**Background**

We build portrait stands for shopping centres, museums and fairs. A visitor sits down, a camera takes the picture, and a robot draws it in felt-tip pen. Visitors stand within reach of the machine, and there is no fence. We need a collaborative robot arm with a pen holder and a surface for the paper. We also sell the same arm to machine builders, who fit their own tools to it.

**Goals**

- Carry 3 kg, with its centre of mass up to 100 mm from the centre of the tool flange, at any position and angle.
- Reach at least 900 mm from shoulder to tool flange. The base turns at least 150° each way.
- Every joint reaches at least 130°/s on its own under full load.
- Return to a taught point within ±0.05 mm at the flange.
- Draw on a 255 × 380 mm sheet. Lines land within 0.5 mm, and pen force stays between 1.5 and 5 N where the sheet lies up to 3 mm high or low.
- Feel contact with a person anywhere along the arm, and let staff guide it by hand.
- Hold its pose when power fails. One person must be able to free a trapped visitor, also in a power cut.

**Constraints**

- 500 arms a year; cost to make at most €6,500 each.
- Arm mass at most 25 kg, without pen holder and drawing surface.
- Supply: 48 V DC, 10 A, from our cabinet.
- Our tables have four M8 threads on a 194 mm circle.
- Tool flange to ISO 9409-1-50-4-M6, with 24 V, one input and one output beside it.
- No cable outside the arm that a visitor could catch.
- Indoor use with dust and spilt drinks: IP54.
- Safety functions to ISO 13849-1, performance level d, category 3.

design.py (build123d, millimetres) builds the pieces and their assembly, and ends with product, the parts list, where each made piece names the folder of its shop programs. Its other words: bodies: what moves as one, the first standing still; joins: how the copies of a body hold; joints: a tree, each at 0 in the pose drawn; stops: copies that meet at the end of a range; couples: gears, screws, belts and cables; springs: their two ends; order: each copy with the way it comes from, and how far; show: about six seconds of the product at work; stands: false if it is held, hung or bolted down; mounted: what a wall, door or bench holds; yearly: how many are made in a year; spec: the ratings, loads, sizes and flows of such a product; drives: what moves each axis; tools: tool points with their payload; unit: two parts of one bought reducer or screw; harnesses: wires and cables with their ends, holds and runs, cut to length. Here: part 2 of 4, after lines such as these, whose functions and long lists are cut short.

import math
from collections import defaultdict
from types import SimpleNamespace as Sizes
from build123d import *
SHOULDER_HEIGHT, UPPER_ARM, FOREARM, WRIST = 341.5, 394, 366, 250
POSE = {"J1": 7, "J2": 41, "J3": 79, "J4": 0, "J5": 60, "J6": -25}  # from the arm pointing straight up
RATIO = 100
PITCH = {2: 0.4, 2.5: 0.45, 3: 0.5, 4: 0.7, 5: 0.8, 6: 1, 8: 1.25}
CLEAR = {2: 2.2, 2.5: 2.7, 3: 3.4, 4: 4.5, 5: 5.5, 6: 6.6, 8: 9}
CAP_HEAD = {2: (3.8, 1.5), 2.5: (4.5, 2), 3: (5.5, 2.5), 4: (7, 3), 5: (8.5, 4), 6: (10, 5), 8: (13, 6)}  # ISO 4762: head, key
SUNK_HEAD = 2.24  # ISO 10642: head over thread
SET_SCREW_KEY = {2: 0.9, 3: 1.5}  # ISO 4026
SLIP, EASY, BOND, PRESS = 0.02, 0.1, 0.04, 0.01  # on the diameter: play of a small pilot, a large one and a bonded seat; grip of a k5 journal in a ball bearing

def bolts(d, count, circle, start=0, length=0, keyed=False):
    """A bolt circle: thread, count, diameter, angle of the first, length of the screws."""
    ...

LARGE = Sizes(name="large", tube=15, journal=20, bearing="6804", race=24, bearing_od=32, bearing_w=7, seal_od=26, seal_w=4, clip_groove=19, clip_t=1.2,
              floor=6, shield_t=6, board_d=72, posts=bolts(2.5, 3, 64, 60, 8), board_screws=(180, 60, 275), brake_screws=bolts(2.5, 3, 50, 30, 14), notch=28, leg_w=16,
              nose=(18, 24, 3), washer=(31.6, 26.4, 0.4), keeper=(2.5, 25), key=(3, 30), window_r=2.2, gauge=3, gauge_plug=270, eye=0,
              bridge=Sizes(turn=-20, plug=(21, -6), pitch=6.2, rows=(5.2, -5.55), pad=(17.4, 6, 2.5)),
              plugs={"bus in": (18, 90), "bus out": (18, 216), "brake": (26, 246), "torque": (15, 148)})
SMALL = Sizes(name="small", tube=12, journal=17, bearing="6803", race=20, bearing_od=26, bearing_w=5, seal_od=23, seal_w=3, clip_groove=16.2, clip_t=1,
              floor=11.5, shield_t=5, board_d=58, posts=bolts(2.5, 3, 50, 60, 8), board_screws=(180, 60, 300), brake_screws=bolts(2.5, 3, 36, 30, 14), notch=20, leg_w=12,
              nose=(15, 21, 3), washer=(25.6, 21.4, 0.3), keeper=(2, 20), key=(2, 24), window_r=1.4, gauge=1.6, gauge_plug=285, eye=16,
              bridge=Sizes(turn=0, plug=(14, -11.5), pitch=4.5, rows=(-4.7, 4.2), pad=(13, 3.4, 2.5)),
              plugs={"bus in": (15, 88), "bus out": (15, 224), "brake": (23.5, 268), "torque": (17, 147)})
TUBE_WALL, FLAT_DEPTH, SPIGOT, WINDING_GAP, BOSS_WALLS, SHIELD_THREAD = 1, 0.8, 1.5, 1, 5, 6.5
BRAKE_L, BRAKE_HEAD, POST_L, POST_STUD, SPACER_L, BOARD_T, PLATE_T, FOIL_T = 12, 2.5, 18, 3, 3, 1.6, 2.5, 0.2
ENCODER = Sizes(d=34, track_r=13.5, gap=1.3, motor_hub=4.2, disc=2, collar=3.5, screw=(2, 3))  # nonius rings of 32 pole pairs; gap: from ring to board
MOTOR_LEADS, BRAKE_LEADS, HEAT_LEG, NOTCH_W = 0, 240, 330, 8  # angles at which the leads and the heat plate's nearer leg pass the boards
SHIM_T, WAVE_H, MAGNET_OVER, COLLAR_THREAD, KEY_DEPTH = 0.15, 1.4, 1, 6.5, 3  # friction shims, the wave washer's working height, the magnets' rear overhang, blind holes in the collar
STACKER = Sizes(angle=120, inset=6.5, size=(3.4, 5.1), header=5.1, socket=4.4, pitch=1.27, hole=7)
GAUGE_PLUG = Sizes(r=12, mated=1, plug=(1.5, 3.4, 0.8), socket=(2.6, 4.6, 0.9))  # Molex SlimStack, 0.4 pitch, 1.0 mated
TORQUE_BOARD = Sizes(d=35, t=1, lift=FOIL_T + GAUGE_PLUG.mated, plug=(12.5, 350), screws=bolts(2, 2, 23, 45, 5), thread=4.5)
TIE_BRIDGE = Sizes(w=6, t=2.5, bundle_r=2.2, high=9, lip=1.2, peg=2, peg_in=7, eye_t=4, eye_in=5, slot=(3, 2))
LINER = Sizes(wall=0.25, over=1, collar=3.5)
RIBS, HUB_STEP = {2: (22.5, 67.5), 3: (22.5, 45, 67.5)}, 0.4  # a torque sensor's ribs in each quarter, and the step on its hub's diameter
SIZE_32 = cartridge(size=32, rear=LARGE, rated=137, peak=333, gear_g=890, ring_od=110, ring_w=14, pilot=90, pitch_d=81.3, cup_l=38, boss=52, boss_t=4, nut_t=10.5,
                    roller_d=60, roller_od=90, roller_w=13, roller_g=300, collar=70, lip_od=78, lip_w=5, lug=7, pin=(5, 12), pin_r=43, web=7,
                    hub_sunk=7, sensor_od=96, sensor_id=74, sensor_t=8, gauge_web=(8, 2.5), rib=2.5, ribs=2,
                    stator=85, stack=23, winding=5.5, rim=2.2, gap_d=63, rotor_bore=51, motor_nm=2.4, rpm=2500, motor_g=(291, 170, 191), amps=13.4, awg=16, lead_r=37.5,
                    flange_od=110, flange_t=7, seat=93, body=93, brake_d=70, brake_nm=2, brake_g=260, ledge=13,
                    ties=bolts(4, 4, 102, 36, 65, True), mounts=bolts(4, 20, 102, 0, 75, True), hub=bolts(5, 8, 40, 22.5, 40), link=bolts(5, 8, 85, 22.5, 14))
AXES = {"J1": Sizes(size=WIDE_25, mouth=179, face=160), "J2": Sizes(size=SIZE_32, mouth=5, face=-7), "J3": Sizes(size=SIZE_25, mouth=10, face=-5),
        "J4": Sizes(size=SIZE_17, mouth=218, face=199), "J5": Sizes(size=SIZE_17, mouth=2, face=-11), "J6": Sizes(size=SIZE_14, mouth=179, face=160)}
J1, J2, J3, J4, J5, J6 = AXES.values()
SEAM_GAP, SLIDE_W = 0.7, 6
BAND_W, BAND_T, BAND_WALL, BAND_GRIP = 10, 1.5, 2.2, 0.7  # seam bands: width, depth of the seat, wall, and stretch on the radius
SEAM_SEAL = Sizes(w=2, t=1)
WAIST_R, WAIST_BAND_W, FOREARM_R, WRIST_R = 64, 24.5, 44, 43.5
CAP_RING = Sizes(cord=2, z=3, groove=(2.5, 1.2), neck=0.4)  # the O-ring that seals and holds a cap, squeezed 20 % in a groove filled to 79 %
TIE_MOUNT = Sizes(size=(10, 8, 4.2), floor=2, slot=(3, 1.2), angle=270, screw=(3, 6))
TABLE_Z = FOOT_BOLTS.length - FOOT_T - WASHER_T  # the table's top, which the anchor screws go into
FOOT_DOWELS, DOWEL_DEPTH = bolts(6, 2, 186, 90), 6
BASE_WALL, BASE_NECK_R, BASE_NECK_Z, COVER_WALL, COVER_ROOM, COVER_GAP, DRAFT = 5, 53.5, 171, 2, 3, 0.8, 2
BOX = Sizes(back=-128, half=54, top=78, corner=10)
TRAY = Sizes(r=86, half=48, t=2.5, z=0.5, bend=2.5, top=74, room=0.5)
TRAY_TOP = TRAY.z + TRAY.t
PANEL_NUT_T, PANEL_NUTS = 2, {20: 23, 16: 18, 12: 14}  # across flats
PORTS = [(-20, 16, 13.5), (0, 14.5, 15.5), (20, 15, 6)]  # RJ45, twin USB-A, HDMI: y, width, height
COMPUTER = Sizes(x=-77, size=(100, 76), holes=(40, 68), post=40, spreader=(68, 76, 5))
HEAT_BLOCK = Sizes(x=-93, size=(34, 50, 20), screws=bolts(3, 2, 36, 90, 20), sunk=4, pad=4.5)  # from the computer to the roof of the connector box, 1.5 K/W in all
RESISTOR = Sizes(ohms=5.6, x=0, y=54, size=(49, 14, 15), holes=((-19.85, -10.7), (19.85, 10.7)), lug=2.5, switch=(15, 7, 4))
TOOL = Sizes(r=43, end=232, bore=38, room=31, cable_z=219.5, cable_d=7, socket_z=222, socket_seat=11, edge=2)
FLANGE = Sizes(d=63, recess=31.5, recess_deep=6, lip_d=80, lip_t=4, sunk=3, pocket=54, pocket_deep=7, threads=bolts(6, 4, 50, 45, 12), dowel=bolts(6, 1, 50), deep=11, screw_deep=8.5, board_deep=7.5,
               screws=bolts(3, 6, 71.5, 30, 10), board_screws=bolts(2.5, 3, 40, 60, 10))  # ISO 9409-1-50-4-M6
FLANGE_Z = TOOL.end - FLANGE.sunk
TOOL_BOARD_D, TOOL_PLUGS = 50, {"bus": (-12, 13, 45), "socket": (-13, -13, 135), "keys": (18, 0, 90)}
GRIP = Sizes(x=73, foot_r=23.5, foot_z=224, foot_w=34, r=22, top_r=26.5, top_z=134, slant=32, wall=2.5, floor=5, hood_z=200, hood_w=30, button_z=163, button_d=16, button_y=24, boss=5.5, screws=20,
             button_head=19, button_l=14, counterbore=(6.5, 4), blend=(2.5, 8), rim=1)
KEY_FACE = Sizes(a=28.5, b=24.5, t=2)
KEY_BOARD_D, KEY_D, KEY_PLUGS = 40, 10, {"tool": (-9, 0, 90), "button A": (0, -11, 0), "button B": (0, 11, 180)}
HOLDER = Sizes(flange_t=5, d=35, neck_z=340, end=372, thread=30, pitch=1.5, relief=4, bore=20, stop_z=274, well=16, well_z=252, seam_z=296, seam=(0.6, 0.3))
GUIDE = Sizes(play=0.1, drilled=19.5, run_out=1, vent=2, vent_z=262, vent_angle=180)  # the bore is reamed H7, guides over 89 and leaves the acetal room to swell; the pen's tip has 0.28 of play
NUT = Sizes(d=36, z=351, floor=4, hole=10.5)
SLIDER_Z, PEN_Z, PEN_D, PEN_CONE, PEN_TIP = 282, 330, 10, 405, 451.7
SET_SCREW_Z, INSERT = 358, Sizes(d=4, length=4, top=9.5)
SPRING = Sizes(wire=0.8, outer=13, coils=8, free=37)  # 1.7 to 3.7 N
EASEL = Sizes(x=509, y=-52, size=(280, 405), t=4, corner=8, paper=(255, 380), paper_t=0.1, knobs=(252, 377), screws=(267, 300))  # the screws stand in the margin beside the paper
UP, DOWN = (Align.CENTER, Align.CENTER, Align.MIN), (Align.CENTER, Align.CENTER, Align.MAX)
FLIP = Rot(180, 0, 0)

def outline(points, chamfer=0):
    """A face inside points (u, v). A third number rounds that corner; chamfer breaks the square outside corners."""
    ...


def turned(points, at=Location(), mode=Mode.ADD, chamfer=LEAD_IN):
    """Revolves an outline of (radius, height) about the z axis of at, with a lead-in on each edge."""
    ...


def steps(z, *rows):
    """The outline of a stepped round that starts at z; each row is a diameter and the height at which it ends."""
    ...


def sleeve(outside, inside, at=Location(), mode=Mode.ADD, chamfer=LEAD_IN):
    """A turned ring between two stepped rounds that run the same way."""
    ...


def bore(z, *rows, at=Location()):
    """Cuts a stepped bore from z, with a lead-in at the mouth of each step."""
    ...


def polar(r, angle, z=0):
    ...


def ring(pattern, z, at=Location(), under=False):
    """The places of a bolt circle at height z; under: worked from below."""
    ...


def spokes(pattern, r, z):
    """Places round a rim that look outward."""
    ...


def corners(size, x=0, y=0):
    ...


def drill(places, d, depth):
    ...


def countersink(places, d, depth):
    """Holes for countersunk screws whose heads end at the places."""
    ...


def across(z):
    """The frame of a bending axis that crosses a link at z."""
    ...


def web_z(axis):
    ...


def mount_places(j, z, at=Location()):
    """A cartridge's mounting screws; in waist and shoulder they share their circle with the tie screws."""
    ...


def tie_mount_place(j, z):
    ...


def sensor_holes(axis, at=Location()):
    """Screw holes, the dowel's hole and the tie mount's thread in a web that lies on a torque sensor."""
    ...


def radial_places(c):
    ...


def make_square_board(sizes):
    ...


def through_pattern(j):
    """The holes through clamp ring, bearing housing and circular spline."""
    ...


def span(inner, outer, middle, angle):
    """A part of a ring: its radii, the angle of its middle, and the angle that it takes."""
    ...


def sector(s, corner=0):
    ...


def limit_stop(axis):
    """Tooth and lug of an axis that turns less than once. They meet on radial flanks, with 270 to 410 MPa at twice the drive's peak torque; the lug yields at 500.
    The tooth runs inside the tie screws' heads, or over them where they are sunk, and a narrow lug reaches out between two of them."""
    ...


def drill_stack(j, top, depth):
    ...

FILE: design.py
def make_inner_clamp_ring(j):
    """Centres the flexspline's boss and the central tube in the main bearing; z = 0 is the boss's face."""
    face = j.roller_z - SHIM_T - j.cup_l
    top = face + j.roller_w / 2
    with BuildPart() as clamp:
        sleeve(steps(-1, (j.collar, face), (j.roller_d - SLIP, top)), steps(-1, (j.boss, SHIM_T), (j.rear.tube + EASY, top)))
        drill_stack(j, top, top)
    return clamp.part


def flange_floor(j):
    return j.spigot_z - j.clamp_z - 2 * SHIM_T


def make_output_flange(j):
    """z = 0 is its shoulder. Its spigot ends two shims short of the inner clamp ring's, so that all of the hub screws' force clamps the main bearing's inner ring."""
    low, floor = -j.roller_w / 2, flange_floor(j)
    top = floor + SHIM_T + 1
    with BuildPart() as flange:
        sleeve(steps(low, (j.roller_d - SLIP, 0), (j.collar, top)), steps(low, (j.hub_bore, floor), (j.hub_d, top)))
        drill_stack(j, floor, floor - low)
        drill(ring(j.keepers, floor), CAP_HEAD[j.keepers.d][0] + 0.3, j.keeper_sunk)
    return flange.part


def sensor_windows(j, webs=True):
    """Between the ribs and the gauge webs, or between the ribs alone."""
    with BuildSketch() as windows:
        Circle(j.sensor_id / 2)
        Circle(j.hub_d / 2 + 0.5, mode=Mode.SUBTRACT)
        for quarter in (0, 90):
            for angle in RIBS[j.ribs]:
                Rectangle(j.sensor_od, j.rib, quarter + angle, mode=Mode.SUBTRACT)
            if webs:
                Rectangle(j.sensor_od, j.gauge_web[0], quarter, mode=Mode.SUBTRACT)
        fillet(windows.vertices(), j.rear.window_r)
    return windows.sketch


def sensor_blank(j, step):
    """As turned, with a step of this diameter behind the rim."""
    low, hub = j.spigot_z - j.sensor_z, j.hub_d - SLIP
    with BuildPart() as blank:
        sleeve(steps(low, (hub, -j.tooth), (step or hub, 0), (j.sensor_od - EASY, j.sensor_t)), steps(low, (j.rear.tube + BOND, j.sensor_t)), chamfer=0.3)
    return blank.part


def key_room(j):
    return j.key_z + j.key.length + 0.5 - j.spigot_z


def make_torque_sensor(axis):
    """Hub and rim, with the limit tooth; z = 0 is the rim's back. Narrow ribs of full depth carry the link's tilt and give way to torque,
    which shears four thin webs: 200 to 290 microstrain at the rated torque, and under 460 MPa at the peak."""
    j, stop = axis.size, limit_stop(axis)
    with BuildPart() as sensor:
        add(sensor_blank(j, stop and j.hub_d + HUB_STEP))
        if stop:
            extrude(sector(stop.tooth), -j.tooth)
        extrude(sensor_windows(j), j.sensor_t, mode=Mode.SUBTRACT)
        extrude(sensor_windows(j, False), j.sensor_t - j.gauge_web[1], mode=Mode.SUBTRACT)
        drill(ring(j.hub, j.sensor_t), CLEAR[j.hub.d], j.front - j.spigot_z)
        drill(ring(j.hub, j.sensor_t), CAP_HEAD[j.hub.d][0] + 0.3, j.hub_sunk)
        drill(ring(j.key, j.spigot_z - j.sensor_z, under=True), j.key.d + EASY, key_room(j))
        drill(ring(TORQUE_BOARD.screws, j.sensor_t), TORQUE_BOARD.screws.d, TORQUE_BOARD.thread)
        drill(ring(j.link, j.sensor_t), j.link.d, j.sensor_t)
        drill([Pos(j.pin_r, 0, j.sensor_t)], j.pin[0] + SLIP, j.sensor_t)
    return sensor.part


def collar_thread(j):
    """In the small collar the threads end above the seal's seat."""
    return COLLAR_THREAD if j.rear is SMALL else j.nut_t


def make_tube_collar(j):
    """The nut ring inside the flexspline. It carries the central tube, and the seal that keeps grease out of the hollow shaft."""
    with BuildPart() as collar:
        sleeve(steps(0, (j.boss - 1, j.nut_t)), steps(0, j.rear.nose[1:], (j.rear.tube + BOND, j.nut_t)))
        for pattern in (j.hub, j.keepers):
            drill(ring(pattern, j.nut_t), pattern.d, collar_thread(j))
        drill(ring(j.key, j.nut_t), j.key.d + SLIP, KEY_DEPTH)
    return collar.part


def make_central_tube(j):
    with BuildPart() as tube:
        sleeve(steps(0, (j.rear.tube, j.tube_l)), steps(0, (j.rear.tube - 2 * TUBE_WALL, j.tube_l)), chamfer=0.3)
    return tube.part


def lead_notches(r):
    with BuildSketch() as notches:
        with Locations(Rot(0, 0, MOTOR_LEADS) * Pos(r.notch + 12, 0), Rot(0, 0, BRAKE_LEADS) * Pos(r.board_d / 2 + 6, 0)):
            RectangleRounded(24, NOTCH_W, 2.5)
    return notches.sketch


def board_screw_places(r, z, at=Location()):
    """A drive board's screws; the first also holds the tie bridge."""
    return [at * Pos(*polar(r.posts.circle / 2, a, z)) for a in r.board_screws]


def stacker_place(r):
    return Rot(0, 0, STACKER.angle) * Pos(r.board_d / 2 - STACKER.inset, 0)


def make_encoder_board(j):
    """It is cut back for the heat plate's legs and the leads, and reaches out with ears where a large brake sets its posts far apart."""
    r = j.rear
    with BuildPart() as board:
        with BuildSketch() as plan:
            Circle(r.board_d / 2)
            if j.posts.circle > r.posts.circle:
                with PolarLocations(j.posts.circle / 4, j.posts.count, j.posts.start):
                    SlotCenterToCenter(j.posts.circle / 2, r.board_d - r.posts.circle)
                fillet([v for v in plan.vertices() if v.Y and Vector(v).length < j.posts.circle / 2], 1)
            for root, middle, angle in ((r.notch, HEAT_LEG + 12, 60), (r.notch, HEAT_LEG - 180, 36), (r.board_d / 2 - 6, BRAKE_LEADS, 16)):
                add(sector(span(root, r.board_d, middle, angle), 1), mode=Mode.SUBTRACT)
        extrude(amount=BOARD_T)
        Hole(r.tube / 2 + 1)
        drill(ring(j.posts, BOARD_T), CLEAR[j.posts.d], BOARD_T)
    return board.part


def make_drive_board(r):
    """Its plugs look away from the motor."""
    with BuildSketch() as plan:
        Circle(r.board_d / 2)
        Circle(r.tube / 2 + 1, mode=Mode.SUBTRACT)
        add(lead_notches(r), mode=Mode.SUBTRACT)
        with Locations(*board_screw_places(r, 0)):
            Circle(CLEAR[r.posts.d] / 2, mode=Mode.SUBTRACT)
        with Locations(polar(r.posts.circle / 2 - TIE_BRIDGE.peg_in, r.board_screws[0])):
            Circle(CLEAR[TIE_BRIDGE.peg] / 2, mode=Mode.SUBTRACT)
    with BuildPart() as board:
        extrude(FLIP * plan.sketch, BOARD_T, dir=(0, 0, 1))
    return board.part


def heat_plate_plan(j):
    """The bus passes its flats."""
    with BuildSketch() as plan:
        Circle(j.body / 2 - 0.2)
        Rectangle(j.body, j.rear.board_d, mode=Mode.INTERSECT)
    return plan.sketch


def heat_legs(j):
    with BuildSketch() as legs:
        add(heat_plate_plan(j))
        Rectangle(j.body, j.rear.leg_w, HEAT_LEG, mode=Mode.INTERSECT)
        Rectangle(j.brake_d + 1, j.body, HEAT_LEG, mode=Mode.SUBTRACT)
    return legs.sketch


def make_heat_plate(j):
    """Carries the drive board, and leads the bridge's heat past the brake to the end shield, and so to the link: 5 K/W, 25 K at the shoulder's rated current.
    z = 0 is the face under the thermal pads."""
    r, high = j.rear, j.shield_z - j.plate_z
    with BuildPart() as plate:
        extrude(heat_plate_plan(j), PLATE_T)
        extrude(heat_legs(j), high)
        extrude(lead_notches(r), PLATE_T, mode=Mode.SUBTRACT)
        Hole(r.tube / 2 + ENCODER.collar + 0.5)
        drill([stacker_place(r) * FLIP], STACKER.hole, PLATE_T)
        drill(board_screw_places(r, PLATE_T), r.posts.d, PLATE_T)
        drill(ring(j.leg_screws, high), CLEAR[j.leg_screws.d], high)
        drill(ring(j.leg_screws, 0, under=True), CAP_HEAD[j.leg_screws.d][0] + 0.3, j.leg_sunk)
    return plate.part


def make_tie_bridge(r):
    """An arm on the drive board, with a finger beside the axis for the wires through the tube; the small one has an eye for the incoming bus."""
    b, screw_r = TIE_BRIDGE, r.posts.circle / 2
    back, end = b.bundle_r + b.t, screw_r + b.w / 2
    with BuildPart() as bridge:
        extrude(Plane.XZ * outline([(b.bundle_r, 0, 1.5), (end, 0), (end, b.t), (back, b.t), (back, b.high - b.lip), (back + b.lip, b.high - b.lip), (back + b.lip, b.high), (b.bundle_r, b.high, 1.5)]),
                b.w / 2, both=True)
        drill([Pos(screw_r, 0, b.t)], CLEAR[r.posts.d], b.t)
        with Locations((screw_r - b.peg_in, 0)):
            Cylinder(b.peg / 2, BOARD_T, align=DOWN)
        if r.eye:
            with Locations((screw_r - b.eye_in, 0)):
                Box(b.eye_t, b.w, r.eye, align=UP)
                with Locations((0, 0, r.eye - b.t)):
                    Box(b.eye_t, *b.slot, align=DOWN, mode=Mode.SUBTRACT)
    return bridge.part


def gauge_plug_place(r):
    return Rot(0, 0, r.gauge_plug) * Pos(GAUGE_PLUG.r, 0)


def make_torque_board(r):
    with BuildPart() as board:
        Cylinder(TORQUE_BOARD.d / 2, TORQUE_BOARD.t, align=UP)
        Hole(r.tube / 2 + 0.5)
        drill(ring(TORQUE_BOARD.screws, TORQUE_BOARD.t), CLEAR[TORQUE_BOARD.screws.d], TORQUE_BOARD.t)
    return board.part


# ---- Tool end ----
def tool_plan():
    with BuildSketch() as plan:
        Circle(TOOL.r)
        Rectangle(GRIP.x, GRIP.foot_w, align=(Align.MIN, Align.CENTER))
        with Locations((GRIP.x, 0)):
            Circle(GRIP.foot_r)
        fillet([v for v in plan.vertices() if abs(v.Y) > 1], 6.5)
    return plan.sketch


def grip_screw_places(z):
    return [Pos(GRIP.x + 6, side * GRIP.screws / 2, z) for side in (-1, 1)]


def tool_socket_place():
    return spokes(bolts(8, 1, 0, 180), TOOL.r - 1, TOOL.socket_z)[0]


def make_tool_housing():
    j, mouth, web = J6.size, J6.mouth + SEAM_GAP, web_z(J6)
    with BuildPart() as housing:
        extrude(Pos(0, 0, GRIP.foot_z) * tool_plan(), TOOL.end - GRIP.foot_z)
        fillet(housing.edges().group_by(Axis.Z)[-1], TOOL.edge)
        turned([(0, mouth), *steps(mouth, (2 * (WRIST_R - BAND_T), mouth + BAND_W), (2 * TOOL.r, GRIP.foot_z)), (0, GRIP.foot_z)], chamfer=0)
        bore(mouth, (2 * TOOL.bore, web - 2), (j.sensor_od, web), (j.sensor_id - 1, web + j.web + 1))
        bore(TOOL.end, (FLANGE.lip_d, FLANGE_Z), (2 * TOOL.room, web + j.web))
        sensor_holes(J6)
        drill(ring(FLANGE.screws, FLANGE_Z), FLANGE.screws.d, FLANGE.screw_deep)
        drill(spokes(bolts(0, 1, 0), TOOL.r + 1, TOOL.cable_z), TOOL.cable_d, TOOL.r - TOOL.room + 3)
        drill([tool_socket_place() * Pos(0, 0, 2)], TOOL.socket_seat, 2)
        drill([tool_socket_place()], 8, TOOL.r - TOOL.room)
        drill(grip_screw_places(TOOL.end), CLEAR[3], TOOL.end - GRIP.foot_z)
        drill(grip_screw_places(TOOL.end), *GRIP.counterbore)
    return housing.part


def make_tool_flange():
    f, floor = FLANGE, FLANGE_Z + FLANGE.pocket_deep
    with BuildPart() as flange:
        turned([(0, floor), (f.pocket / 2, floor), (f.pocket / 2, FLANGE_Z), *steps(FLANGE_Z, (f.lip_d - EASY, FLANGE_Z + f.lip_t), (f.d, WRIST)),
                (f.recess / 2, WRIST), (f.recess / 2, WRIST - f.recess_deep), (0, WRIST - f.recess_deep)])
        drill(ring(f.threads, WRIST), f.threads.d, f.deep)
        drill(ring(f.dowel, WRIST), f.dowel.d, DOWEL_DEPTH)
        countersink(ring(f.screws, FLANGE_Z + f.lip_t), f.screws.d, f.lip_t)
        drill(ring(f.board_screws, floor, under=True), f.board_screws.d, f.board_deep)
    return flange.part


def make_tool_board():
    with BuildPart() as board:
        Cylinder(TOOL_BOARD_D / 2, BOARD_T, align=UP)
        drill(ring(FLANGE.board_screws, BOARD_T), CLEAR[FLANGE.board_screws.d], BOARD_T)
    return board.part


KEYS_AT = Pos(GRIP.x, 0, GRIP.top_z) * Rot(0, -GRIP.slant, 0) * Pos(-1, 0, 0)  # the slanted face; z runs into the grip


def grip_button_places():
    return [Pos(GRIP.x, side * GRIP.button_y, GRIP.button_z) * Rot(-90 * side, 0, 0) for side in (-1, 1)]


def make_grip():
    g, top = GRIP, GRIP.top_z - 20
    top_r = g.r + (g.top_r - g.r) * (g.foot_z - top) / (g.foot_z - g.top_z)
    with BuildPart() as grip:
        with BuildSketch(Plane.YZ):
            add(outline([(-g.hood_w / 2, g.foot_z), (-g.hood_w / 2, g.hood_z, 8), (g.hood_w / 2, g.hood_z, 8), (g.hood_w / 2, g.foot_z)]))
        extrude(amount=g.x)
        drill([Pos(0, 0, g.foot_z)], 2 * TOOL.r + 0.6, g.foot_z - g.hood_z)
        turned([(0, top), (top_r, top), (g.r, g.foot_z - g.blend[0], g.blend[1]), (g.foot_r, g.foot_z), (0, g.foot_z)], Pos(g.x, 0, 0), chamfer=0)
        split(bisect_by=Plane(KEYS_AT))
        fillet(grip.faces().filter_by(Plane(KEYS_AT)).edges(), g.rim)
        turned([(0, top), (top_r - g.wall - 1, top), (g.r - g.wall, g.foot_z - g.floor), (0, g.foot_z - g.floor)], Pos(g.x, 0, 0), Mode.SUBTRACT, 0)
        with Locations((TOOL.r - 5, 0, g.foot_z)):  # the wires' way under the hood
            Box(g.x - TOOL.r - 5, g.hood_w - 4 * g.wall, g.foot_z - g.hood_z - 2 * g.wall, align=(Align.MIN, Align.CENTER, Align.MAX), mode=Mode.SUBTRACT)
        with Locations(*grip_screw_places(g.foot_z)):
            Cylinder(3.5, 10, align=DOWN)
        drill(grip_screw_places(g.foot_z), 2.3, 10)
        with BuildSketch(Plane(KEYS_AT)):
            Ellipse(KEY_FACE.a + 0.15, KEY_FACE.b + 0.15)
        extrude(amount=KEY_FACE.t, mode=Mode.SUBTRACT)
        with Locations(*grip_button_places()):
            Cylinder(g.button_head / 2 + 1.3, g.boss, align=DOWN)
            Cylinder(g.button_head / 2 + 0.2, 4, align=UP, mode=Mode.SUBTRACT)
        drill(grip_button_places(), g.button_d + 0.3, 6)
    return grip.part


def make_key_face():
    with BuildPart() as face:
        with BuildSketch():
            Ellipse(KEY_FACE.a, KEY_FACE.b)
        extrude(amount=KEY_FACE.t)
    return face.part


def make_key_board():
    with BuildPart() as board:
        Cylinder(KEY_BOARD_D / 2, BOARD_T, align=UP)
    return board.part


def vent_place():
    return spokes(bolts(0, 1, 0, GUIDE.vent_angle), HOLDER.d / 2, GUIDE.vent_z)[0]


def make_pen_tube():
    h = HOLDER
    with BuildPart() as tube:
        turned([(0, WRIST - 4), *steps(WRIST - 4, (FLANGE.recess - SLIP, WRIST), (FLANGE.d, WRIST + h.flange_t), (h.d, h.neck_z), (h.thread - 2.4, h.neck_z + h.relief), (h.thread, h.end)),
                *steps(h.end, (h.bore, h.stop_z + GUIDE.run_out), (GUIDE.drilled, h.stop_z)), (0, h.stop_z)])
        drill([Pos(0, 0, h.stop_z)], h.well, h.stop_z - h.well_z)
        drill([vent_place()], GUIDE.vent, h.d / 2)
        drill(ring(FLANGE.threads, WRIST + h.flange_t), CLEAR[FLANGE.threads.d], h.flange_t)
        sleeve(steps(h.seam_z, (h.d + 1, h.seam_z + h.seam[0])), steps(h.seam_z, (h.d - 2 * h.seam[1], h.seam_z + h.seam[0])), mode=Mode.SUBTRACT)
    return tube.part


def make_pen_nut():
    with BuildPart() as nut:
        sleeve(steps(NUT.z, (NUT.d, HOLDER.end + NUT.floor)), steps(NUT.z, (HOLDER.thread, HOLDER.end - HOLDER.relief), (HOLDER.thread + 0.6, HOLDER.end), (NUT.hole, HOLDER.end + NUT.floor)))
    return nut.part


def set_screw_place(r):
    return Pos(r, 0, SET_SCREW_Z) * Rot(0, 90, 0)


def make_pen_slider():
    with BuildPart() as slider:
        turned([(0, SLIDER_Z), *steps(SLIDER_Z, (GUIDE.drilled - 0.5, SLIDER_Z + GUIDE.run_out), (HOLDER.bore - GUIDE.play, HOLDER.end)), *steps(HOLDER.end, (PEN_D + 0.1, PEN_Z)), (0, PEN_Z)])
        drill([set_screw_place(HOLDER.bore / 2)], INSERT.d, HOLDER.bore / 2)
    return slider.part


def make_pen_spring():
    with BuildPart() as spring:
        Cylinder(SPRING.outer / 2, SLIDER_Z - HOLDER.well_z, align=UP)
        Hole(SPRING.outer / 2 - SPRING.wire)
    return spring.part


def make_drawing_board():
    with BuildPart() as board:
        with BuildSketch():
            RectangleRounded(*EASEL.size, EASEL.corner)
        extrude(amount=EASEL.t)
        countersink([Pos(x, y, EASEL.t) for x, y in corners(EASEL.screws)], 4, EASEL.t)
    return board.part


# ---- Bought pieces ----
def make_cap_screw(d, length):
    head, key = CAP_HEAD[d]
    with BuildPart() as screw:
        turned([(0, -length), *steps(-length, (d, 0), (head, d)), (0, d)], chamfer=0.06 * d)
        with BuildSketch(Plane.XY.offset(d)):
            RegularPolygon(key / 2, 6, major_radius=False)
        extrude(amount=-0.55 * d, mode=Mode.SUBTRACT)
    return screw.part


def make_sunk_screw(d, length):
    with BuildPart() as screw:
        turned([(0, -length), (d / 2, -length), (d / 2, (1 - SUNK_HEAD) * d / 2), (SUNK_HEAD * d / 2, 0), (0, 0)], chamfer=0.1 * d)
        with BuildSketch():
            RegularPolygon((d + 1) / 4, 6, major_radius=False)
        extrude(amount=-0.5 * d, mode=Mode.SUBTRACT)
    return screw.part


def make_set_screw(d, length):
    with BuildPart() as screw:
        turned([(0, -length), (d / 2, -length), (d / 2, 0), (0, 0)], chamfer=0.1 * d)
        with BuildSketch():
            RegularPolygon(SET_SCREW_KEY[d] / 2, 6, major_radius=False)
        extrude(amount=-d / 2, mode=Mode.SUBTRACT)
    return screw.part


def make_insert():
    with BuildPart() as insert:
        sleeve(steps(0, (INSERT.d, -INSERT.length)), steps(0, (3, -INSERT.length)), chamfer=0)
    return insert.part


def make_tapping_screw():
    with BuildPart() as screw:
        turned([(0, -13), (1.45, -11.5), (1.45, 0), (2.8, 0), (2.8, 2.2, 1.2), (0, 2.2)], chamfer=0)
        with Locations(Pos(0, 0, 2.2), Pos(0, 0, 2.2) * Rot(0, 0, 90)):
            Box(3, 0.7, 1.4, align=DOWN, mode=Mode.SUBTRACT)
    return screw.part


def make_pin(d, length):
    with BuildPart() as pin:
        turned([(0, 0), (d / 2, 0), (d / 2, length), (0, length)], chamfer=0.3)
    return pin.part


def make_plain_ring(inner, outer, width):
    with BuildPart() as part:
        sleeve(steps(0, (outer, width)), steps(0, (inner, width)), chamfer=0.2)
    return part.part


def make_standoff(d, length, stud=0):
    with BuildPart() as post:
        with BuildSketch():
            RegularPolygon((d + 2.5) / 2, 6, major_radius=False)
        extrude(amount=length)
        drill([Pos(0, 0, length)] if stud else [Pos(0, 0, length), FLIP], d, 8)
        if stud:
            Cylinder(d / 2, stud, align=DOWN)
    return post.part


def make_lip_seal(inner, outer, width):
    """Free, its lip is 0.4 under the shaft's diameter and its rim 0.15 over the bore's."""
    lip, rim = (inner - 0.4) / 2, (outer + 0.15) / 2
    with BuildPart() as seal:
        turned([(lip, 0), (rim, 0), (rim, width), (inner / 2 + 0.6, width), (lip, 0.6)], chamfer=0)
    return seal.part


def make_wave_washer(outer, inner, t):
    """Three waves at their working height; free, they stand 3 high."""
    rise = (WAVE_H - t) / 2
    rims = [Edge.make_spline([polar(d / 2, a, rise + rise * math.cos(math.radians(3 * a))) for a in range(0, 360, 10)], periodic=True) for d in (inner, outer)]
    with BuildPart() as washer:
        extrude(Face.make_surface_from_curves(*rims), t, dir=(0, 0, 1))
    return washer.part


def make_friction_shim(j):
    with BuildPart() as shim:
        Cylinder(min(j.boss, j.roller_d) / 2 - 0.25, SHIM_T, align=UP)
        Hole(j.hub_bore / 2)
        drill_stack(j, SHIM_T, SHIM_T)
    return shim.part


def ring_shims(j):
    """Inside and outside of the plain friction shims: on the faces of the main bearing's inner ring, and under the sensor's hub."""
    return {"Bearing": (j.roller_d + 0.2, j.collar), "Sensor": (math.ceil(j.hub.circle + CLEAR[j.hub.d]), j.hub_d - 0.2)}


def make_ring_shim(j, kind):
    return make_plain_ring(*ring_shims(j)[kind], SHIM_T)


def make_tube_liner(j):
    """z = 0 is the central tube's front end, which its collar covers."""
    outer, low = j.rear.tube - 2 * TUBE_WALL + BOND, -j.tube_l - LINER.over
    with BuildPart() as liner:
        turned([*steps(low, (outer, 0), (j.rear.tube, LINER.collar)), (outer / 2 - LINER.wall, LINER.collar, 0.9), (outer / 2 - LINER.wall, low)], chamfer=0)
    return liner.part


def make_cap_ring(inner):
    with BuildPart() as seal:
        Torus((inner + CAP_RING.cord) / 2, CAP_RING.cord / 2)
    return seal.part


def make_stacker_header():
    with BuildPart() as header:
        Box(*STACKER.size, STACKER.header, align=UP)
        with GridLocations(STACKER.pitch, STACKER.pitch, 2, 4):
            Box(0.4, 0.4, STACKER.header + 3, align=UP)
    return header.part


def make_stacker_socket():
    with BuildPart() as socket:
        Box(*STACKER.size, STACKER.socket, align=UP)
        with GridLocations(STACKER.pitch, STACKER.pitch, 2, 4):
            Box(0.45, 0.45, 3.5, align=UP, mode=Mode.SUBTRACT)
    return socket.part

def make_circlip(r):
    with BuildPart() as clip:
        with BuildSketch():
            Circle(r.clip_groove / 2 + 2.3)
            with Locations((r.clip_groove / 2 + 1.8, 0)):
                RectangleRounded(4, 11, 1)
            Circle(r.clip_groove / 2, mode=Mode.SUBTRACT)
            Rectangle(r.journal, 3.4, align=(Align.MIN, Align.CENTER), mode=Mode.SUBTRACT)
            with Locations(*[(r.clip_groove / 2 + 1.6, y) for y in (-3.6, 3.6)]):
                Circle(0.9, mode=Mode.SUBTRACT)
        extrude(amount=r.clip_t)
    return clip.part


def flatted(r):
    """The section of the rotor shaft at its flats."""
    with BuildSketch() as hole:
        Circle(r.journal / 2)
        Rectangle(r.journal - 2 * FLAT_DEPTH + 0.06, r.journal + 1, mode=Mode.INTERSECT)
    return hole.sketch


def make_circular_spline(j):
    with BuildPart() as spline:
        sleeve(steps(-SPIGOT, (j.pilot - SLIP, 0), (j.ring_od, j.ring_w), (j.pilot - SLIP, j.ring_w + SPIGOT)), steps(-SPIGOT, (j.pitch_d + 0.1, j.ring_w + SPIGOT)))
        drill(ring(through_pattern(j), j.ring_w), CLEAR[j.ties.d], j.ring_w)
    return spline.part


def make_flexspline(j):
    r, boss, top = j.pitch_d / 2 - 0.2, (j.boss - SLIP) / 2, j.cup_l - 1.5
    hole = j.hub_bore / 2
    with BuildPart() as cup:
        turned([(r, 0), (r, top, 1.5), (boss, top), (boss, j.cup_l), (hole, j.cup_l), (hole, j.cup_l - j.boss_t), (boss, j.cup_l - j.boss_t), (boss, top - 0.6), (r - 0.6, top - 0.6, 0.9), (r - 0.6, 0)], chamfer=0)
        drill_stack(j, j.cup_l, j.boss_t)
    return cup.part


def make_wave_generator(j):
    with BuildPart() as cam:
        Cylinder(j.pitch_d / 2 - 1, j.ring_w, align=UP)
        sleeve(steps(j.ring_w - 1.5, (0.9 * j.pitch_d, j.ring_w)), steps(j.ring_w - 1.5, (0.78 * j.pitch_d, j.ring_w)), mode=Mode.SUBTRACT)  # between the flexible bearing's races
        extrude(flatted(j.rear), j.ring_w, mode=Mode.SUBTRACT)
    return cam.part


def make_roller_ring(j, outer):
    pitch, half, mid = (j.roller_d + j.roller_od) / 4, 0.27 * j.roller_w, j.roller_w / 2
    edge, seat = (pitch + 0.25, j.roller_od / 2) if outer else (pitch - 0.25, j.roller_d / 2)
    with BuildPart() as race:
        turned([(seat, 0), (seat, j.roller_w), (edge, j.roller_w), (edge, mid + half), (pitch + half + 0.1 * outer, mid), (edge, mid - half), (edge, 0)])
    return race.part


def make_stator(j):
    with BuildPart() as stack:
        Cylinder(j.stator / 2, j.stack, align=UP)
        Hole(j.gap_d / 2)
        with PolarLocations(j.gap_d / 2, 18, 10):
            Box(2.4, 1.2, j.stack, align=UP, mode=Mode.SUBTRACT)
    return stack.part


def make_windings(j):
    with BuildPart() as windings:
        for z in (-j.winding, j.stack):
            sleeve(steps(z, (j.stator - 2 * j.rim, z + j.winding)), steps(z, (j.gap_d + 2.6, z + j.winding)), chamfer=0.6)
        with Locations((0, 0, -j.winding), (0, 0, j.stack + j.winding)), PolarLocations((j.stator + j.gap_d) / 4, 18, 10):
            Box(j.stator - j.gap_d, 1, j.winding, mode=Mode.SUBTRACT)
    return windings.part


def make_magnet_ring(j):
    with BuildPart() as rotor:
        Cylinder(j.gap_d / 2 - 0.6, j.stack + 4, align=UP)
        Hole(j.rotor_bore / 2)
        with PolarLocations(j.gap_d / 2, 20):
            Box(5, 0.5, j.stack + 4, align=UP, mode=Mode.SUBTRACT)
    return rotor.part


def brake_lead_r(j):
    return j.rear.board_d / 2 - 3


def make_brake_body(j):
    """z = 0 is the face on the end shield; the coil lies behind it."""
    r = j.rear
    with BuildPart() as body:
        for z0, z1 in ((0, -1.5), (-5.5, -BRAKE_L)):
            sleeve(steps(z0, (j.brake_d, z1)), steps(z0, (r.journal + 7, z1)))
        with Locations(*ring(r.brake_screws, 0)):
            Cylinder(2.25, BRAKE_L, align=DOWN)
        with Locations(Rot(0, 0, BRAKE_LEADS) * Pos(brake_lead_r(j) + 1.5, 0, -6)):
            Box(9, 5, 5, align=(Align.MAX, Align.CENTER, Align.MAX))
        drill(ring(r.brake_screws, 0), CLEAR[r.brake_screws.d], BRAKE_L)
        drill(ring(r.brake_screws, -BRAKE_L, under=True), 4.8, BRAKE_HEAD)
    return body.part


def make_brake_armature(j):
    with BuildPart() as plate:
        sleeve(steps(-4, (j.brake_d - 0.4, -5.5)), steps(-4, (j.rear.journal + 7, -5.5)), chamfer=0)
        drill(ring(j.rear.brake_screws, 0), 4.6, BRAKE_L)
    return plate.part


def make_brake_disc(j):
    r = j.rear
    with BuildPart() as disc:
        turned([(0, -1), *steps(-1, (r.journal + 5, -1.6), (r.brake_screws.circle - 7, -3.9), (r.journal + 5, -8)), (0, -8)], chamfer=0)
        extrude(flatted(r), -BRAKE_L, mode=Mode.SUBTRACT)
    return disc.part


def encoder_hubs(r):
    """Of each encoder ring's hub: the height of its set screw, the radii of its bore and its outside there, and the radius that the screw bears on."""
    return {"Motor": Sizes(z=ENCODER.motor_hub / 2, bore=(r.journal + SLIP) / 2, outer=ENCODER.d / 2, seat=r.journal / 2 - FLAT_DEPTH),
            "Output": Sizes(z=ENCODER.disc + ENCODER.collar / 2, bore=(r.tube + BOND) / 2, outer=r.tube / 2 + ENCODER.collar, seat=r.tube / 2)}


def make_encoder_ring(r, kind):
    """z = 0 is the face with the magnetic tracks."""
    hub, top = encoder_hubs(r)[kind], ENCODER.motor_hub if kind == "Motor" else ENCODER.disc + ENCODER.collar
    with BuildPart() as part:
        sleeve(steps(0, (ENCODER.d, ENCODER.disc), (2 * hub.outer, top)), steps(0, (2 * hub.bore, top)), chamfer=0.2)
        drill(spokes(bolts(0, 1, 0), hub.outer, hub.z), ENCODER.screw[0], hub.outer - hub.bore + 0.5)
    return part.part


def make_gauge_foil(j):
    """A pair of 45 degree shear gauges on each web, on one polyimide carrier that leaves the screws free and has a socket for the torque board.
    Opposite webs make one bridge, so that tilt and side force cancel."""
    r, g = j.rear, GAUGE_PLUG
    mid = (j.hub_d + j.sensor_id) / 4
    with BuildPart() as foil:
        Cylinder(j.hub_d / 2 + 1.5, FOIL_T, align=UP)
        with PolarLocations(0, 4):
            Box(mid + r.gauge / 2, j.gauge_web[0], FOIL_T, align=(Align.MIN, Align.CENTER, Align.MIN))
            with Locations(*[(mid, side * (r.gauge / 4 + 0.1), FOIL_T) for side in (-1, 1)]):
                Box(r.gauge, r.gauge / 2, 0.1, align=UP)
        Hole(g.r - 2)
        drill(ring(j.hub, FOIL_T), CAP_HEAD[j.hub.d][0] + 0.6, FOIL_T)
        drill(ring(TORQUE_BOARD.screws, FOIL_T), 4.4, FOIL_T)
        with Locations(gauge_plug_place(r)):
            Box(*g.socket[:2], FOIL_T + g.socket[2], align=UP)
            with Locations((0, 0, TORQUE_BOARD.lift)):
                Box(*g.plug, align=DOWN, mode=Mode.SUBTRACT)
    return foil.part


def make_block(x, y, z):
    with BuildPart() as block:
        Box(x, y, z, align=UP)
    return block.part


def make_roof_pad():
    """As the roof squeezes it."""
    return make_block(*HEAT_BLOCK.size[:2], BOX.top - BASE_WALL - TRAY_TOP - COMPUTER.post - SPREADER_TOP - HEAT_BLOCK.size[2])


def make_tie_mount():
    """The tie runs through its sides, over the screw's head."""
    m = TIE_MOUNT
    with BuildPart() as mount:
        Box(*m.size, align=UP)
        drill([Pos(0, 0, m.size[2])], SUNK_HEAD * m.screw[0] + 0.3, m.size[2] - m.floor)
        with Locations((0, 0, m.floor)):
            CounterSinkHole(CLEAR[m.screw[0]] / 2, SUNK_HEAD * m.screw[0] / 2, counter_sink_angle=90)
            Box(m.size[0], *m.slot, align=UP, mode=Mode.SUBTRACT)
    return mount.part


COMPUTER_SOCKET = (COMPUTER.size[0] / 2 - 5, 20, BOARD_T + 7)
SPREADER_TOP = BOARD_T + COMPUTER.spreader[2]
SPREADER_HOLES = ring(HEAT_BLOCK.screws, SPREADER_TOP, Pos(HEAT_BLOCK.x - COMPUTER.x, 0))


def make_computer():
    with BuildPart() as computer:
        add(make_square_board(COMPUTER))
        for y, wide, high in PORTS:
            with Locations((BOX.back - TRAY.t - COMPUTER.x, y, BOARD_T + high / 2)):
                Box(18, wide, high, align=(Align.MIN, Align.CENTER, Align.CENTER))
                Box(10, wide - 2, high - 2, align=(Align.MIN, Align.CENTER, Align.CENTER), mode=Mode.SUBTRACT)
        with Locations((0, 0, BOARD_T)):
            Box(*COMPUTER.spreader, align=UP)
        drill([Pos(x, y, SPREADER_TOP) for x, y in corners(COMPUTER.holes)], 3.2, SPREADER_TOP)
        drill(SPREADER_HOLES, HEAT_BLOCK.screws.d, COMPUTER.spreader[2])
        with Locations(COMPUTER_SOCKET):
            Box(5.8, 14.9, 7, align=DOWN)
    return computer.part


def solder_cups(part):
    return bolts(0, part.pins, part.circle)


def make_panel_socket(part):
    """It goes in from behind; z = 0 is the panel's back."""
    with BuildPart() as socket:
        turned([(0, -part.back), *steps(-part.back, (part.d, -2.5), (part.flange, 0), (part.d, part.front)), (part.d / 2 - 1.5, part.front), (part.d / 2 - 1.5, 0), (0, 0)])
        with Locations(*ring(solder_cups(part), -part.cups)):
            Cylinder(part.pin / 2, part.cups + part.front - 3, align=UP)
    return socket.part


def make_nut():
    with BuildPart() as nut:
        with BuildSketch():
            RegularPolygon(2.75, 6, major_radius=False)
            Circle(1.5, mode=Mode.SUBTRACT)
        extrude(amount=2.4)
    return nut.part


def make_panel_nut(d):
    with BuildPart() as nut:
        with BuildSketch():
            RegularPolygon(PANEL_NUTS[d] / 2, 6, major_radius=False)
            Circle(d / 2, mode=Mode.SUBTRACT)
        extrude(amount=PANEL_NUT_T)
    return nut.part


def make_panel_button(part):
    with BuildPart() as button:
        turned([(0, -part.back), *steps(-part.back, (part.d, 0), (part.d + 2, 2), (part.d - 3, 2.3)), (0, 2.3)])
        with Locations(*ring(solder_cups(part), -part.back)):
            Box(0.5, 2, part.cups + TRAY.t - part.back, align=DOWN)
    return button.part


def make_resistor():
    with BuildPart() as resistor:
        Box(*RESISTOR.size, align=UP)
        with Locations(*RESISTOR.holes):
            Box(9, 8, RESISTOR.lug, align=UP)
        drill([Pos(x, y, 20) for x, y in RESISTOR.holes], 3.2, 20)
        with Locations(Pos(0, 0, 9) * Rot(0, 90, 0)):
            Cylinder(1, RESISTOR.size[0] + 12)
        with Locations((0, 0, RESISTOR.size[2])):
            Box(*RESISTOR.switch, align=UP)
    return resistor.part


def make_grip_button():
    g = GRIP
    with BuildPart() as button:
        turned([(0, -g.button_l), *steps(-g.button_l, (g.button_d, 0)), (g.button_head / 2, 0), (g.button_head / 2, 2.6, 2), (0, 2.6)])
    return button.part


def make_tool_socket():
    with BuildPart() as socket:
        turned([(0, -8), *steps(-8, (8, 0), (10, 3), (8, 8)), (2.6, 8), (2.6, 3), (0, 3)])
    return socket.part


def make_marker():
    with BuildPart() as marker:
        turned([(0, PEN_Z), (PEN_D / 2, PEN_Z), (PEN_D / 2, PEN_CONE), *steps(PEN_CONE, (8, PEN_CONE + 0.6), (9.4, PEN_CONE + 2.5)), (4.2, PEN_CONE + 3), (3.4, PEN_TIP - 24), (1.4, PEN_TIP - 9), (0.4, PEN_TIP), (0, PEN_TIP)])
    return marker.part


def make_magnet():
    with BuildPart() as knob:
        turned([(0, 0), (13.5, 0), (13.5, 8, 2), (3, 9, 3), (3, 20, 4), (6, 26, 4), (3.5, 31, 2.5), (0, 31)], chamfer=0)
    return knob.part


BASE_AT = Pos(0, 0, TABLE_Z) * Rot(0, 0, -POSE["J1"])
SHOULDER_AT = BASE_AT * Rot(0, 0, POSE["J1"])
UPPER_AT = SHOULDER_AT * Pos(0, 0, SHOULDER_HEIGHT) * Rot(0, POSE["J2"], 0)
REAR_AT = UPPER_AT * Pos(0, 0, UPPER_ARM) * Rot(0, POSE["J3"], 0)
FRONT_AT = REAR_AT * Rot(0, 0, POSE["J4"])
WRIST_AT = FRONT_AT * Pos(0, 0, FOREARM) * Rot(0, POSE["J5"], 0)
TOOL_AT = WRIST_AT * Rot(0, 0, POSE["J6"])
EASEL_AT = Pos(EASEL.x, EASEL.y, 0) * BASE_AT
CHAIN = ["base", "shoulder", "upper arm", "rear forearm", "front forearm", "wrist", "tool"]
for k, (name, frame) in enumerate(zip(AXES, (BASE_AT, SHOULDER_AT * across(SHOULDER_HEIGHT), UPPER_AT * across(UPPER_ARM), REAR_AT, FRONT_AT * across(FOREARM), WRIST_AT))):
    vars(AXES[name]).update(name=name, on=CHAIN[k], moves=CHAIN[k + 1], at=frame * Pos(0, 0, AXES[name].face), out=frame * Pos(0, 0, AXES[name].face) * Rot(0, 0, POSE[name]))


def point(at, *local):
    return [round(v, 4) for v in (at * Pos(*local)).position]


def way(at, *local):
    return [round(v, 7) for v in (at * Pos(*local)).position - at.position]


# ---- Parts list, places and order of assembly ----
PIECES, PLACES, BODIES, JOINS, ORDER = {}, defaultdict(list), {"base": []}, [], []
ALLOY, STEEL, WHITE = "aluminium 6061-T6", "alloy steel 42CrMo4", "#f2f0ea paint"  # the steel comes as quenched and tempered bar


def made(name, material, finish, **more):
    PIECES[name] = {"folder": name.lower().replace(" ", "_"), "material": material, "finish": finish, **more}
    return name


def bought(name, sold_as, material=None, finish=None, grams=None, **more):
    PIECES[name] = {key: value for key, value in dict(bought=sold_as, material=material, finish=finish, grams=grams, **more).items() if value}
    return name


def thread(male, d, z0, z1, pitch=None):
    return {"male": male, "d": d, "pitch": pitch or PITCH[d], "from": [0, 0, z0], "to": [0, 0, z1]}


def screw(d, length, finish=None):  # class 12.9; every screw and nut of the arm is set with medium thread locker, which the joins leave out
    return bought(f"Screw M{d}x{length}", f"ISO4762 M{d}x{length}", finish=finish)


def sunk_screw(d, length):
    return bought(f"Countersunk screw M{d}x{length}", f"ISO10642 M{d}x{length}")


def standoff(d, length, stud=0):
    sold_as = f"male-female hexagon standoff M{d} x {length} + {stud}" if stud else f"hexagon standoff M{d} x {length}, female-female"
    return bought(f"Standoff M{d}x{length}", sold_as, "brass", "brass", round(length * d / 18, 1),
                  threads=[thread(True, d, 0, -stud) if stud else thread(False, d, 0, 8), thread(False, d, length, length - 8)])


def panel_nut(d):
    return bought(f"Panel nut M{d}", f"thin panel nut M{d} x 1", "brass", "nickel", threads=[thread(False, d, 0, PANEL_NUT_T, 1)])


def lip_seal(name, inner, outer, width):
    return bought(name, f"rotary lip seal {inner} x {outer} x {width}", "rubber NBR", "black rubber", inner // 10)


def place(name, body, *places):
    """Adds copies of a piece to a body, and gives their names."""
    names = [f"{name}-{len(PLACES[name]) + k + 1}" for k in range(len(places))]
    PLACES[name] += places
    BODIES.setdefault(body, []).extend(names)
    return names


def put(order, names, comes_from, travel=40, join=None):
    """One step of the order; join: the copy that these are joined to, and how."""
    order.append({"put": names, "from": comes_from, "travel": travel})
    JOINS.extend([name, *join] for name in names if join)
    return names[0]


def aside(order, title, first):
    """Opens a group that is built aside, and gives its list of steps."""
    order.append({"group": title, "steps": [{"put": first}]})
    return order[-1]["steps"]


def dowel(d, length):  # set with retaining compound
    return bought(f"Pin {d}x{length}", f"hardened dowel pin {d} m6 x {length}, steel, ISO 8734", "bearing steel", "ground steel")


def spacer(d, length):
    return bought(f"Spacer M{d}x{length:g}", f"aluminium round spacer M{d} x {length:g}, plain, outside {2 * d:g}", "aluminium", "aluminium", 0.1)


def build_cartridge(a):
    j, r, fixed, moving, rotor = a.size, a.size.rear, a.on, a.moves, f"{a.name} rotor"
    size, family = j.size, r.name
    shared = family if r is SMALL else size  # the wrist's three joints share these pieces
    through = j.mounts.circle == j.ties.circle  # waist and shoulder: the mounting screws pass the whole gear, and the sensor goes on over their heads
    front, back = way(a.at, 0, 0, 1), way(a.at, 0, 0, -1)
    at, out = (lambda z: a.at * Pos(0, 0, z)), (lambda z: a.out * Pos(0, 0, z))
    # The gear sets are bored, drilled and spigoted to order; J1, J4, J5 and J6 have a wider ring, and J6 a wider boss, than the stock set
    gear = f"strain wave reducer, large-bore cup component set {size}, {RATIO} to 1, {j.rated} N m"
    motor = f"frameless torque motor {j.stator} x {j.stack}, bore {j.rotor_bore}, {j.motor_nm} N m, wound for {j.rpm} rpm at 48 V"  # frames 70 and 85: a faster winding than the stock one
    brake = f"slim spring-applied brake {j.brake_nm} N m, 48 V, bore {r.journal}"
    roller = f"crossed roller bearing {j.roller_d} x {j.roller_od} x {j.roller_w}, split outer ring"

    def ball_bearing(order, z, comes_from):
        rings = [*place(bought(f"Bearing {r.bearing} outer ring", f"BEARING {r.bearing}"), fixed, at(z)), *place(bought(f"Bearing {r.bearing} inner ring", f"BEARING {r.bearing}"), rotor, at(z))]
        put(order, rings, comes_from, 60)
        JOINS.append([rings[1], shaft[0], "press"])
        return rings

    def shim(order, z, kind=None):
        """At a friction of 0.6 the hub's screws carry five times the rated torque or more."""
        name, form = (f"{kind} shim {j.output}", "{:g} x {:g}".format(*ring_shims(j)[kind])) if kind else (f"Friction shim {shared}", f"for {j.hub.count} x M{j.hub.d} on {j.hub.circle}")
        put(order, place(bought(name, f"diamond-coated friction shim, {SHIM_T} thick, {form}", "spring steel", "nickel"), moving, out(z)), front, 50)

    def encoder_ring(order, kind, body, seat):
        hub, (d, length) = encoder_hubs(r)[kind], ENCODER.screw
        tapped = {"male": False, "d": d, "pitch": PITCH[d], "from": [hub.outer, 0, hub.z], "to": [hub.bore, 0, hub.z]}
        sold_as = f"nonius magnet ring {ENCODER.d}, 32 pole pairs, on a hub with bore {2 * hub.bore:.0f}"
        put(order, place(bought(f"{kind} encoder ring {family}", sold_as, "stainless steel 430", "dark grey plastic", 18, threads=[tapped]), body, seat), back)
        put(order, place(bought(f"Set screw M{d}x{length}", f"ISO4026 M{d}x{length}"), body, seat * spokes(bolts(d, 1, 0), hub.seat + length, hub.z)[0]), way(seat, 1, 0, 0), 12)

    def fit_sensor(order):
        shim(order, j.spigot_z - SHIM_T, "Sensor")
        put(order, [f"@{a.name} sensor"], front)
        put(order, place(screw(j.hub.d, j.hub.length), moving, *ring(j.hub, j.front - j.hub_sunk, a.out)), front, 60)
        liner = bought(f"Tube liner {j.frame}", f"thin-wall PTFE sleeve {r.tube - 2 * TUBE_WALL} x {j.tube_l + LINER.over}, with a collar", "PTFE", "white plastic")
        put(order, place(liner, moving, out(j.front)), front, j.tube_l + 10, (tube, "press"))
        put(order, place(spacer(TORQUE_BOARD.screws.d, TORQUE_BOARD.lift), moving, *ring(TORQUE_BOARD.screws, j.front, a.out)), front)
        put(order, [f"@{a.name} converter"], front, 20)
        return put(order, place(screw(TORQUE_BOARD.screws.d, TORQUE_BOARD.screws.length), moving, *ring(TORQUE_BOARD.screws, j.front + TORQUE_BOARD.lift + TORQUE_BOARD.t, a.out)), front)

    shaft = place(made(f"Rotor shaft {size}", STEEL, "bright steel"), rotor, at(0))
    order = aside(ORDER, rotor, shaft)
    a.magnets = put(order, place(bought(f"Magnet rotor {size}", motor, "steel ring with neodymium magnets", "nickel", j.motor_g[2]), rotor, at(j.magnet_z)), front, 80, (shaft[0], "glue"))
    locating, inner_ring = ball_bearing(order, j.bearing_z, front)
    JOINS.append([inner_ring, shaft[0], "glue"])  # a braking gear pushes the rotor away from this ring's shoulder
    ball_bearing(order, j.rear_z, back)

    shield = place(made(f"End shield {shared}", ALLOY, "aluminium"), fixed, at(j.shield_z))
    washer = bought(f"Wave washer {family}", "wave spring washer {} x {} x {}".format(*r.washer), "spring steel", "bright steel", flexible=True)
    put(aside(ORDER, f"{a.name} shield", shield), place(washer, fixed, at(j.rear_z - WAVE_H)), front, 20)

    clamp = place(made(f"Outer clamp ring {a.name}", "aluminium 7075-T6", "aluminium"), fixed, at(0))
    put(aside(ORDER, f"{a.name} clamp", clamp), place(lip_seal(f"Output seal {j.output}", j.collar, j.lip_od, j.lip_w), fixed, at(j.clamp_z + 0.5)), front, 20, (clamp[0], "press"))

    sensor = place(made(f"Torque sensor {j.output if limit_stop(a) else size}", STEEL, "nickel"), moving, out(j.sensor_z))
    order = aside(ORDER, f"{a.name} sensor", sensor)  # gauged, cured and calibrated on its own
    put(order, place(dowel(*j.pin), moving, a.out * Pos(j.pin_r, 0, j.front - j.pin[1] / 2)), front, 30, (sensor[0], "glue"))  # clocks the next link
    foil = bought(f"Gauge foil {j.output}", "strain gauge foil, eight 350 ohm shear gauges in two bridges, with a board-to-board socket", "polyimide", "#c87820 plastic", 0.3)
    put(order, place(foil, moving, out(j.front)), front, 20, (sensor[0], "glue"))
    a.torque_board = place(made("Torque board" if r is LARGE else "Torque board small", "FR4", "green"), moving, out(j.front + TORQUE_BOARD.lift))[0]
    put(aside(ORDER, f"{a.name} converter", [a.torque_board]), place(bought("Gauge plug", "board-to-board plug 2 x 4, 0.4 pitch, 1.0 mated", "nylon", "black plastic"), moving,
                                                                     out(j.front + TORQUE_BOARD.lift) * gauge_plug_place(r) * FLIP), back, 20, (a.torque_board, "solder"))

    encoder, stacker = place(made(f"Encoder board {size if j is SIZE_32 else family}", "FR4", "green"), fixed, at(j.encoder_z)), at(j.drive_z) * stacker_place(r)
    put(aside(ORDER, f"{a.name} encoder", encoder), place(bought("Stacker socket", "pin socket 2 x 4, 1.27 pitch", "nylon", "black plastic", 0.3), fixed, stacker * Pos(0, 0, STACKER.header)),
        back, 20, (encoder[0], "solder"))
    a.drive_board = place(made(f"Drive board {family}", "FR4", "green"), fixed, at(j.drive_z) * FLIP)[0]
    put(aside(ORDER, f"{a.name} drive", [a.drive_board]), place(bought("Stacker header", "pin header 2 x 4, 1.27 pitch", "nylon", "black plastic", 0.2), fixed, stacker), front, 20, (a.drive_board, "solder"))

    races = [*place(bought(f"Crossed roller outer ring {j.output}", roller, "bearing steel", "ground steel", round(0.58 * j.roller_g)), fixed, at(j.roller_z)),
             *place(bought(f"Crossed roller inner ring {j.output}", roller, "bearing steel", "ground steel", round(0.42 * j.roller_g)), moving, out(j.roller_z))]
    put(aside(ORDER, f"{a.name} bearing", place(made(f"Bearing housing {j.frame}", ALLOY, "aluminium"), fixed, at(0))), races, front)

    collar = place(made(f"Tube collar {shared}", STEEL, "bright steel"), moving, out(j.nut_z))
    order = aside(ORDER, f"{a.name} output", collar)
    tube = put(order, place(made(f"Central tube {j.frame}", "stainless steel 304", "stainless steel"), moving, out(j.front - j.tube_l)), back, 60, (collar[0], "glue"))
    put(order, place(lip_seal(f"Nose seal {family}", *r.nose), moving, out(j.nut_z)), back, 120, (collar[0], "press"))
    put(order, place(dowel(j.key.d, j.key.length), moving, *ring(j.key, j.key_z, a.out)), front, 50, (collar[0], "glue"))
    a.flexspline = put(order, place(bought(f"Flexspline {size}", gear, "alloy steel", "bright steel", round(0.12 * j.gear_g)), moving, out(0)), front, 80)
    shim(order, j.cup_l)
    put(order, place(made(f"Inner clamp ring {j.output}", STEEL, "bright steel"), moving, out(j.cup_l)), front, 50)
    shim(order, j.roller_z - SHIM_T, "Bearing")
    put(order, [f"@{a.name} bearing"], front, 70)
    shim(order, j.clamp_z, "Bearing")
    put(order, place(made(f"Output flange {j.output}", "aluminium 7075-T6", "hard anodised aluminium"), moving, out(j.clamp_z + SHIM_T)), front)  # its pilots are masked in the bath
    put(order, place(screw(j.keepers.d, j.keepers.length), moving, *ring(j.keepers, j.spigot_z - SHIM_T - j.keeper_sunk, a.out)), front)

    carrier = place(made(f"Stator carrier {j.frame}", ALLOY, "aluminium"), fixed, at(0))
    order = aside(ORDER, f"{a.name} cartridge", carrier)
    put(order, place(lip_seal(f"Shaft seal {family}", r.journal, r.seal_od, r.seal_w), fixed, at(-3) * FLIP), back, 60, (carrier[0], "press"))
    stator = [*place(bought(f"Stator {size}", motor, "laminated silicon steel", "steel", j.motor_g[0]), fixed, at(j.stack_z)),
              *place(bought(f"Windings {size}", motor, "copper, potted", "copper", j.motor_g[1]), fixed, at(j.stack_z))]
    a.stator, a.windings = put(order, stator, back, 60), stator[1]
    JOINS.extend([copy, carrier[0], "glue"] for copy in (a.stator, locating))
    put(order, [f"@{rotor}"], back, 90)
    put(order, [f"@{a.name} shield"], back)
    put(order, place(screw(j.shield_screws.d, j.shield_screws.length), fixed, *ring(j.shield_screws, j.shield_z, a.at, True)), back)
    a.wave = put(order, place(bought(f"Wave generator {size}", gear, "bearing steel", "bright steel", round(0.38 * j.gear_g)), rotor, at(0)), front, 40, (shaft[0], "glue"))  # no play on its flats
    put(order, place(bought(f"Circlip {r.journal}", f"shaft circlip DIN 471 {r.journal} x {r.clip_t}", "spring steel", "blackened steel", 1, flexible=True), rotor, at(j.ring_w)), front, 20, (shaft[0], "snap"))
    put(order, place(bought(f"Circular spline {j.frame}", gear, "cast iron", "grey steel", j.spline_g), fixed, at(0)), front)  # with flange sealant on both faces
    put(order, [f"@{a.name} output"], front, 140)
    put(order, [f"@{a.name} clamp"], front)  # with flange sealant in the gap
    put(order, place(screw(j.ties.d, j.ties.length), fixed, *ring(j.ties, j.clamp_top, a.at)), front, 90)
    if not through:
        fit_sensor(order)
    a.brake = put(order, [*place(bought(f"Brake body {size}", brake, "mild steel S235", "zinc steel", round(0.75 * j.brake_g)), fixed, at(j.shield_z)),
                          *place(bought(f"Brake armature {size}", brake, "mild steel S235", "grey steel", round(0.15 * j.brake_g)), fixed, at(j.shield_z)),
                          *place(bought(f"Brake disc {size}", brake, "steel hub with linings", "black linings", round(0.1 * j.brake_g)), rotor, at(j.shield_z))], back, 60)
    put(order, place(screw(r.brake_screws.d, r.brake_screws.length), fixed, *ring(r.brake_screws, j.brake_z + BRAKE_HEAD, a.at, True)), back)
    encoder_ring(order, "Motor", rotor, at(j.shaft_end))
    put(order, place(standoff(j.posts.d, POST_L, POST_STUD), fixed, *ring(j.posts, j.shield_z, a.at, True)), back)
    put(order, [f"@{a.name} encoder"], back)
    put(order, place(screw(j.posts.d, j.posts.length), fixed, *ring(j.posts, j.encoder_z, a.at, True)), back)
    encoder_ring(order, "Output", moving, at(j.encoder_z - ENCODER.gap) * FLIP)
    plate = put(order, place(made(f"Heat plate {size if j is SIZE_32 else family}", ALLOY, "aluminium"), fixed, at(j.plate_z)), back)  # with heat-sink compound under its legs
    put(order, place(screw(j.leg_screws.d, j.leg_screws.length), fixed, *ring(j.leg_screws, j.plate_z + j.leg_sunk, a.at, True)), back)
    pad = bought("Thermal pad large" if r is LARGE else "Thermal pad", "thermal gap pad {} x {} x {}, 6 W/m K".format(*r.bridge.pad), "silicone", "blue silicone")
    put(order, place(pad, fixed, *[at(j.plate_z) * Rot(0, 0, r.bridge.turn) * Pos(r.bridge.plug) * Pos(0, y) * FLIP for y in r.bridge.rows]), back, 30, (plate, "glue"))
    put(order, place(spacer(r.posts.d, SPACER_L), fixed, *board_screw_places(r, j.drive_z, a.at)), back)
    put(order, [f"@{a.name} drive"], back, 30)
    put(order, place(screw(r.posts.d, r.posts.length), fixed, *[seat * FLIP for seat in board_screw_places(r, j.back, a.at)[1:]]), back)
    a.bridge = put(order, place(made(f"Tie bridge {family}", "PA12", "white plastic"), fixed, at(j.back) * Rot(0, 0, r.board_screws[0]) * FLIP), back)
    a.closed = put(order, place(screw(r.posts.d, r.posts.length + 2), fixed, board_screw_places(r, j.back - TIE_BRIDGE.t, a.at)[0] * FLIP), back)

    put(ORDER, [f"@{a.name} cartridge"], front, 150)
    a.mounted = put(ORDER, place(screw(j.mounts.d, j.mounts.length), fixed, *mount_places(j, j.clamp_top if through else 0, a.at)), front, 100)
    a.complete = fit_sensor(ORDER) if through else a.closed


def seam_band(a):
    name = {"J1": "Waist", "J2": "Shoulder", "J3": "Elbow", "J4": "Forearm", "J5": "Wrist", "J6": "Tool"}[a.name]
    return place(made(f"{name} band", "rubber NBR", "black rubber"), a.moves, a.out * Pos(0, 0, a.mouth + SEAM_GAP - a.face))


def sealed(a, link):
    """Opens a link's group with the seal that is stuck on its mouth."""
    name = {"J1": "Waist", "J2": "Shoulder", "J3": "Elbow"}.get(a.name, "Wrist")
    seal, order = place(made(f"{name} seam seal", "foam", "black foam"), a.moves, a.out * Pos(0, 0, a.mouth + SEAM_GAP - SEAM_SEAL.t - a.face)), aside(ORDER, a.moves, [link])
    put(order, seal, way(a.at, 0, 0, -1), 20, (link, "glue"))
    return order


def hang(a, name, frame, banded=True):
    """Screws a link with its band, or a coupling, to the torque sensor of an axis."""
    j, front, copy = a.size, way(a.at, 0, 0, 1), place(name, a.moves, frame)[0]
    if banded:
        put(sealed(a, copy), seam_band(a), way(a.at, 0, 0, -1), 20, (copy, "press"))
    put(ORDER, [f"@{a.moves}" if banded else copy], front, 90)
    put(ORDER, place(screw(j.link.d, j.link.length), a.moves, *ring(j.link, j.front + j.web, a.out)), front, 60)
    seat = a.out * tie_mount_place(j, j.front + j.web)
    a.tie = put(ORDER, place(bought("Tie mount", "screw-down cable tie mount, 10 x 8", "nylon", "white plastic", 0.2), a.moves, seat), front, 60)
    a.tied = put(ORDER, place(sunk_screw(*TIE_MOUNT.screw), a.moves, seat * Pos(0, 0, TIE_MOUNT.floor)), front, 60)
    return copy


def stand(c, coupling, name, frame):
    """Sets a link on the coupling of a roll axis."""
    c.copy = hang(c.axis, made(coupling, ALLOY, "aluminium"), frame, False)
    copy = place(name, c.axis.moves, frame)[0]
    sealed(c.axis, copy)
    put(ORDER, [f"@{c.axis.moves}"], way(frame, 0, 0, 1), 80)
    for at in radial_places(c):
        put(ORDER, place(sunk_screw(c.screws.d, c.screws.length), c.axis.moves, frame * at), way(frame * at, 0, 0, 1), 25)
    ORDER.append({"put": (band := seam_band(c.axis)), "in_place": "threaded"})  # stretched over the link and rolled onto the screws' heads
    JOINS.append([band[0], copy, "press"])
    return copy


def casting(name):  # heat treated to T6 before it is machined
    return made(name, "aluminium A356", WHITE)
